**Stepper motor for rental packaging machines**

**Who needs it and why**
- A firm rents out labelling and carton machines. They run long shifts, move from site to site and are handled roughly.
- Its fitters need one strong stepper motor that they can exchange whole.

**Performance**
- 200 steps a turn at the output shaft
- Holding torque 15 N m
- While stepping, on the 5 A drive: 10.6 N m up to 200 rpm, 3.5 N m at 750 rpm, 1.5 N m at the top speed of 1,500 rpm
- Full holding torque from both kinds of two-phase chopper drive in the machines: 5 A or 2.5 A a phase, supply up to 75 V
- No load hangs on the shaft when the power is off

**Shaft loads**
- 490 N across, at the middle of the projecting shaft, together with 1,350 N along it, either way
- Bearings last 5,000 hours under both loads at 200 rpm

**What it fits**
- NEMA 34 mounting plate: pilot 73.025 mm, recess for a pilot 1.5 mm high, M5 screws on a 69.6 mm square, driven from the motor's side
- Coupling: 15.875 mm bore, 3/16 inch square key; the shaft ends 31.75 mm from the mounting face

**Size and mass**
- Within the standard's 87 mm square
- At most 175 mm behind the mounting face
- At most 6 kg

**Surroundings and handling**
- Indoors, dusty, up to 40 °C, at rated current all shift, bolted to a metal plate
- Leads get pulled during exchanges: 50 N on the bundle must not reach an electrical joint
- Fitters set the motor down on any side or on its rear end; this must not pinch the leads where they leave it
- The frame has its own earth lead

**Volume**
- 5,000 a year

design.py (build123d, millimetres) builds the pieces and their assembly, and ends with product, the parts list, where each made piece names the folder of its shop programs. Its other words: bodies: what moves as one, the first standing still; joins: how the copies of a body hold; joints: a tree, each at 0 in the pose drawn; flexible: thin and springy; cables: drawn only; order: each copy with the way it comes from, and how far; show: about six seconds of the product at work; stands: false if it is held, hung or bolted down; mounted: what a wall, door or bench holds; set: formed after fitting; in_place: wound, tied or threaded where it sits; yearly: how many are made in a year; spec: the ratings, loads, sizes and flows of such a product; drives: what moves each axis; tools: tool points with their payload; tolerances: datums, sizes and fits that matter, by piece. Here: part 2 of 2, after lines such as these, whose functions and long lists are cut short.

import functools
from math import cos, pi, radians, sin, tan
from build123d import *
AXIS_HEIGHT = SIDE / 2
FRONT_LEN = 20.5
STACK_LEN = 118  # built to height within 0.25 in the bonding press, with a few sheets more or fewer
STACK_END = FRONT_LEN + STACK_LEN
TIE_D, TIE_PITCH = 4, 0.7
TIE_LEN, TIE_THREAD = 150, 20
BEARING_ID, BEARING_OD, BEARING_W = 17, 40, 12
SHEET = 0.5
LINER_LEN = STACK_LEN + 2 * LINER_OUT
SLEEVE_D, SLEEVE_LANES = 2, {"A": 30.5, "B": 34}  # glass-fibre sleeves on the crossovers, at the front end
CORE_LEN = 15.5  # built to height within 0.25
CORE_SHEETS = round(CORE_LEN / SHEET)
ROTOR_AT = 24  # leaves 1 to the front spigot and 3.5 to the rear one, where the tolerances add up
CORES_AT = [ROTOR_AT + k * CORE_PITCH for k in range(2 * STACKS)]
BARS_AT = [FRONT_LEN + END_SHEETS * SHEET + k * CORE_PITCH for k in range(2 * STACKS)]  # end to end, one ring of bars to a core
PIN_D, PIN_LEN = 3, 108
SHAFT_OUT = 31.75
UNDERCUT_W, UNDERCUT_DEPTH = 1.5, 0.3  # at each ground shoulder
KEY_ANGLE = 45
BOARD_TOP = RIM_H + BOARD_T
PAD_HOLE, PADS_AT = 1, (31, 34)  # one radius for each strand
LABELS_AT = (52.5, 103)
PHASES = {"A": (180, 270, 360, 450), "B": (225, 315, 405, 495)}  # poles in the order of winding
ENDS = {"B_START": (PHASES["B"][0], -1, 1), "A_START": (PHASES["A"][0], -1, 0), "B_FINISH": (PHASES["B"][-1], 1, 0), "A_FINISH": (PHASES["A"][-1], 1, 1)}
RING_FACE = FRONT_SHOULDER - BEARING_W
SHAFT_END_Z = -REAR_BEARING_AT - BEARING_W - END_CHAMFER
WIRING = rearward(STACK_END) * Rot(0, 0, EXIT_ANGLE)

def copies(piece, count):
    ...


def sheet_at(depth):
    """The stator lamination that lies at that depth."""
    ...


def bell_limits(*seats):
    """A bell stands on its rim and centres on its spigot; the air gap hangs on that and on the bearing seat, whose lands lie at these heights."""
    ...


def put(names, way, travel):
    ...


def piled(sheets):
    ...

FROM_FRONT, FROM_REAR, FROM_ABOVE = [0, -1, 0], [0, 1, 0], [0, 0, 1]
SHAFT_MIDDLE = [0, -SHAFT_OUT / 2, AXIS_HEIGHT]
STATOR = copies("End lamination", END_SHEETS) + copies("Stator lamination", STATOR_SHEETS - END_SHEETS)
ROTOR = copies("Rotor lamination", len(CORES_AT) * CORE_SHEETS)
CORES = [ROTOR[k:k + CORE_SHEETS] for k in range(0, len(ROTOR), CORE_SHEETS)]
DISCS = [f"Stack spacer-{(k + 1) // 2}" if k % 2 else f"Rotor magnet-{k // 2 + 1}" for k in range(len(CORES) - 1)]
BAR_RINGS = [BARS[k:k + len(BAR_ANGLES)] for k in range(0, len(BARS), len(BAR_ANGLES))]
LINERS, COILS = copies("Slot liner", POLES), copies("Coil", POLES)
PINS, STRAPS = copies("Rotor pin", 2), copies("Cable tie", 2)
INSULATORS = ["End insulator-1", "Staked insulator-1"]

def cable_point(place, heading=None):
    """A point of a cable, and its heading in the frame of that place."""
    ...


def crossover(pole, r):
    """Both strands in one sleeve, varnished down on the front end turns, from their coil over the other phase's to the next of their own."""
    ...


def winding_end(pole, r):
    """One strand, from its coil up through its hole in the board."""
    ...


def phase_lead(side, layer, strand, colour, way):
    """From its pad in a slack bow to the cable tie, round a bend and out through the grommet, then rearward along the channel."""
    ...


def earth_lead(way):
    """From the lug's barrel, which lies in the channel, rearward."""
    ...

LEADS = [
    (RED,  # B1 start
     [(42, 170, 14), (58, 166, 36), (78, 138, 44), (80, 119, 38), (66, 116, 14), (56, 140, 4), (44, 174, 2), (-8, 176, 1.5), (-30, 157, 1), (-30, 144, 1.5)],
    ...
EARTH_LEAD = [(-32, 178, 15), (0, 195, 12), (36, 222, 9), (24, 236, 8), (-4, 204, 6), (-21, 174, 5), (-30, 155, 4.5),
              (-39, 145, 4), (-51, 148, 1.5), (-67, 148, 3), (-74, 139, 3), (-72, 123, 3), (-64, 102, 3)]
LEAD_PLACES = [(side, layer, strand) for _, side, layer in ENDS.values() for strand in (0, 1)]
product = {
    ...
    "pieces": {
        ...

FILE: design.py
        "Label": {"folder": "label", "material": "PET", "finish": "#dfe3e8 plastic"},
        "Shaft": {"folder": "shaft", "material": "stainless steel 303", "finish": "stainless steel"},
        "Rotor lamination": {"folder": "rotor_lamination", "material": "electrical steel M400-50A", "finish": "steel"},
        "Stack spacer": {"folder": "stack_spacer", "material": "aluminium 5052-H32", "finish": "aluminium"},
        "Rotor pin": {"folder": "rotor_pin", "material": "stainless steel 316", "finish": "stainless steel"},
        "Tie screw": {"folder": "tie_screw", "material": "bolt steel 23MnB4", "finish": "blackened steel",
                      "threads": [{"male": True, "d": TIE_D, "pitch": TIE_PITCH, "from": [0, 0, TIE_THREAD - TIE_LEN], "to": [0, 0, -TIE_LEN]}]},
        # Each slot magnet turns north to a north core and south to a south core; the three rotor magnets all point the same way
        "Slot magnet": {"bought": "samarium cobalt bar magnet 18.6 x 1.5 x 0.8, ground, magnetised through its thickness, north face marked", "material": "samarium cobalt", "finish": "nickel", "grams": 0.2},
        "Rotor magnet": {"bought": "neodymium ring magnet N38SH 45.5 x 22.2 x 3 with two holes, axial, unmagnetised", "material": "neodymium", "finish": "nickel", "grams": 28},
        # Only the wire is bought: the maker winds each coil on its pole
        "Coil": {"bought": "enamelled copper winding wire 0.71, class F, two strands of 9.4 m, 0.41 ohm and 2.5 A each", "material": "copper", "finish": "copper", "grams": 67},
        "Bearing outer ring": {"bought": "BEARING 6203-2RS C3", "finish": "blackened steel"},
        "Bearing inner ring": {"bought": "BEARING 6203-2RS C3"},
        "Retaining ring": {"bought": "retaining ring DIN 472 40 x 1.75", "material": "spring steel", "finish": "blackened steel", "grams": 4.7, "flexible": True},
        "Circlip": {"bought": "retaining ring DIN 471 17 x 1", "material": "spring steel", "finish": "blackened steel", "grams": 0.8, "flexible": True},
        "Wave washer": {"bought": "wave spring washer 39.2 x 33.2 x 0.5, free height 3.4", "material": "spring steel", "finish": "blackened steel", "grams": 1.4, "flexible": True},
        "Shim": {"bought": "shim ring DIN 988 28 x 40 x 0.5", "material": "steel DC01", "finish": "steel", "grams": 2.5},
        "Cable tie": {"bought": "cable tie 2.5 x 100, ETFE for 150 C, 80 N", "material": "ETFE", "finish": "#3f9fb0 plastic", "grams": 0.2},
        "O-ring": {"bought": "ORING 39.5x1.5", "material": "rubber FKM"},
        "Earth lug": {"bought": "ring terminal DIN 46234 3-1, tinned", "material": "copper", "finish": "tin", "grams": 0.6},
        "Lock washer": {"bought": "toothed lock washer DIN 6797 A 3.2", "material": "spring steel", "finish": "zinc steel", "grams": 0.05},
        "Earth screw": {"bought": "ISO7380 M3x8"},
        "Key": {"bought": "parallel key ANSI B17.1 3/16 x 7/8 inch", "material": "steel C45", "finish": "steel", "grams": 3.9},
    },
    "bodies": {
        "stator": ["Front bell-1"],
        "rotor": ["Shaft-1", "Key-1", "Circlip-1", *copies("Bearing inner ring", 2), *ROTOR, *DISCS, *PINS],
    },
    "joins": [
        # The sheets' coating bonds them under heat and pressure
        *[[a, b, "glue"] for pile in (STATOR, *CORES) for a, b in zip(pile, pile[1:])],
        *[[bar, sheet_at(depth + CORE_LEN / 2), "glue"] for depth, ring in zip(CORES_AT, BAR_RINGS) for bar in ring],
        # What sets liners, insulators and coils is the impregnating varnish
        *[[liner, sheet_at(FRONT_LEN + STACK_LEN / 2), "glue"] for liner in LINERS],
        *[[insulator, sheet, "glue"] for insulator, sheet in zip(INSULATORS, (STATOR[0], STATOR[-1]))],
        *[[coil, seat, "glue"] for k, coil in enumerate(COILS) for seat in (LINERS[k - 1], LINERS[k], *INSULATORS)],
        # A pull on the leads goes round the grommet's bend into the ties, and along the board into its eight staked pegs
        ["Staked insulator-1", "Connection board-1", "stake"],
        *[[strap, "Connection board-1", "tie"] for strap in STRAPS],
        # The rear outer ring floats in its pocket and is held by its balls; the O-ring, squeezed by a sixth, only keeps it from creeping
        ["O-ring-1", "Bearing outer ring-2", "press"],
        *[[label, sheet_at(depth), "glue"] for label, depth in zip(copies("Label", 2), LABELS_AT)],
        *[[sheet, "Shaft-1", "press"] for sheet in ROTOR[round(UNDERCUT_W / SHEET):]],
        *[[disc, sheet, "glue"] for disc, ahead, behind in zip(DISCS, CORES, CORES[1:]) for sheet in (ahead[-1], behind[0])],
        *[[pin, disc, "glue"] for pin in PINS for disc in DISCS],
        *[[ring, "Shaft-1", "press"] for ring in copies("Bearing inner ring", 2)],
        ["Key-1", "Shaft-1", "press"],
    ],
    "tolerances": {"Front bell": bell_limits(RING_FACE + BEARING_W / 2), "Rear bell": bell_limits(0, BEARING_W)},
    "joints": [{"name": "shaft", "type": "hinge", "on": "stator", "moves": "rotor", "at": [0, 0, AXIS_HEIGHT], "axis": FROM_FRONT}],
    # Peak is the holding torque with both phases at rated current. Rated is what it pulls while stepping, up to 200 rpm on 75 V;
    # beyond that the torque falls, to 3.5 N m at 750 rpm and 1.5 at the top speed of 1500
    "drives": [{"joint": "shaft", "by": [sheet_at(ROTOR_AT + CORE_LEN / 2), CORES[0][CORE_SHEETS // 2]], "rated": 10.6, "peak": 15, "speed": 9000, "brake": False}],
    "order": [
        *piled(STATOR),
        put(LINERS, FROM_REAR, LINER_LEN + 3),
        put("End insulator-1", FROM_FRONT, 10),
        put("Staked insulator-1", FROM_REAR, 10),
        {"put": COILS[1::2], "in_place": "wound"},
        {"put": COILS[0::2], "in_place": "wound"},
        {"group": "harness", "steps": [{"put": ["Connection board-1"]}, {"put": STRAPS, "in_place": "tied"}]},  # with its leads soldered on
        put("@harness", FROM_REAR, 10),  # then the winding is trickle varnished, with the honed bore, its grooves and the stack's end faces masked
        # Each ring of bars slides from a magazine into glued grooves until it butts; a plug gauge then wipes the bore before the glue sets
        *[put(ring, FROM_REAR, STACK_END + BOARD_TOP + 5 - depth) for depth, ring in zip(BARS_AT, BAR_RINGS)],
        *[{"group": f"core {k + 1}", "steps": piled(core)} for k, core in enumerate(CORES)],
        # Cores and discs are glued up on the two pins, and the pack's bore is honed as one
        {"group": "pack", "steps": [
            {"put": ["@core 1"]},
            put(PINS, FROM_REAR, CORE_LEN + 2),
            *[put(name, FROM_REAR, ROTOR_AT + PIN_LEN + 5 - depth) for k, depth in enumerate(CORES_AT[1:]) for name in (DISCS[k], f"@core {k + 2}")],
        ]},
        {"group": "front end", "steps": [
            {"put": ["Front bell-1"]},
            put(["Bearing outer ring-1", "Bearing inner ring-1"], FROM_REAR, 25),
            put("Retaining ring-1", FROM_REAR, 12),
        ]},
        {"group": "rotor", "steps": [
            {"put": ["Shaft-1"]},
            put("@pack", FROM_REAR, 5 - SHAFT_END_Z - ROTOR_AT),  # hot from the oven, onto the chilled shaft
            put(["Bearing outer ring-2", "Bearing inner ring-2"], FROM_REAR, 16),
            put("@front end", FROM_FRONT, 60),
            put("Circlip-1", FROM_FRONT, SHAFT_OUT + 10),
        ]},
        # The rotor goes in unmagnetised, between two centres of which the rear one slides in the stator bore
        put("@rotor", FROM_FRONT, 170),
        put("Grommet-1", cable_point(WIRING, (1, 0, 0))[2], 10),  # along the leads
        {"group": "rear end", "steps": [
            {"put": ["Rear bell-1"]},
            put("Shim-1", FROM_FRONT, 20),
            put("Wave washer-1", FROM_FRONT, 20),
            put("O-ring-1", FROM_FRONT, 12),
        ]},
        put("@rear end", FROM_REAR, 22),
        put(copies("Tie screw", 4), FROM_FRONT, TIE_LEN + 6),  # with thread locker; then one axial pulse magnetises the rotor in the closed motor
        *[put(name, FROM_REAR, 14) for name in ("Lock washer-1", "Earth lug-1", "Earth screw-1")],
        put("Key-1", [-sin(radians(KEY_ANGLE)), 0, cos(radians(KEY_ANGLE))], 8),
        put(copies("Label", 2), FROM_ABOVE, 5),
    ],
    "tools": [{"on": "Shaft-1", "at": SHAFT_MIDDLE, "payload_kg": 50}],  # the shaft carries no tool: this is its rated radial load
    # Supply: a two-phase chopper drive in the machine's cabinet, 75 V at most; the machine's stop button cuts it.
    # Phase A, poles 2, 4, 6, 8: strand 1 from black to white/black, strand 2 from white/orange to orange.
    # Phase B, poles 1, 3, 5, 7: strand 1 from red to white/red, strand 2 from white/yellow to yellow.
    # The coils of a phase are wound left and right in turn.
    # Each strand has 1.65 ohms; a phase takes 5 A in parallel, 2.5 A in series, or 3.5 A in one strand.
    # The green lead earths the frame. There is no brake, encoder, sensor or fan.
    "cables": [
        *[crossover(pole, SLEEVE_LANES[phase]) for phase, poles in PHASES.items() for pole in poles[:-1]],
        *[winding_end(pole, r) for pole, _, _ in ENDS.values() for r in PADS_AT],
        *[phase_lead(*place, colour, slack + way_out) for place, (colour, slack, way_out) in zip(LEAD_PLACES, LEADS)],
        earth_lead(EARTH_LEAD),
    ],
    "show": [
        *[{"move": {"shaft": 90 * k}, "seconds": 0.6} for k in range(1, 5)],
        {"move": {"shaft": 1440}, "seconds": 2, "steady": True},
        {"move": {"shaft": 720}, "seconds": 1.6},
    ],
    # It works bolted to a machine by its flange
    "stands": False,
    "mounted": ["Front bell-1"],
    "spec": {
        "grams": 5400,
        "volts": 75,  # the chopper's supply: at rest a strand sees 4.1 V
        "watts": 42,  # copper loss at rated current, cold
        "mates": [["Front bell-1", "NEMA 34"]],
        "loads": [
            {"joint": "shaft", "newton_metres": 15},  # held at rest, the most that shaft and key ever carry
            {"on": "Shaft-1", "newtons": 490, "way": [0, 0, -1], "at": SHAFT_MIDDLE},
            {"on": "Shaft-1", "newtons": 1350, "way": FROM_REAR, "at": [0, -SHAFT_OUT, AXIS_HEIGHT]},
        ],
    },
}
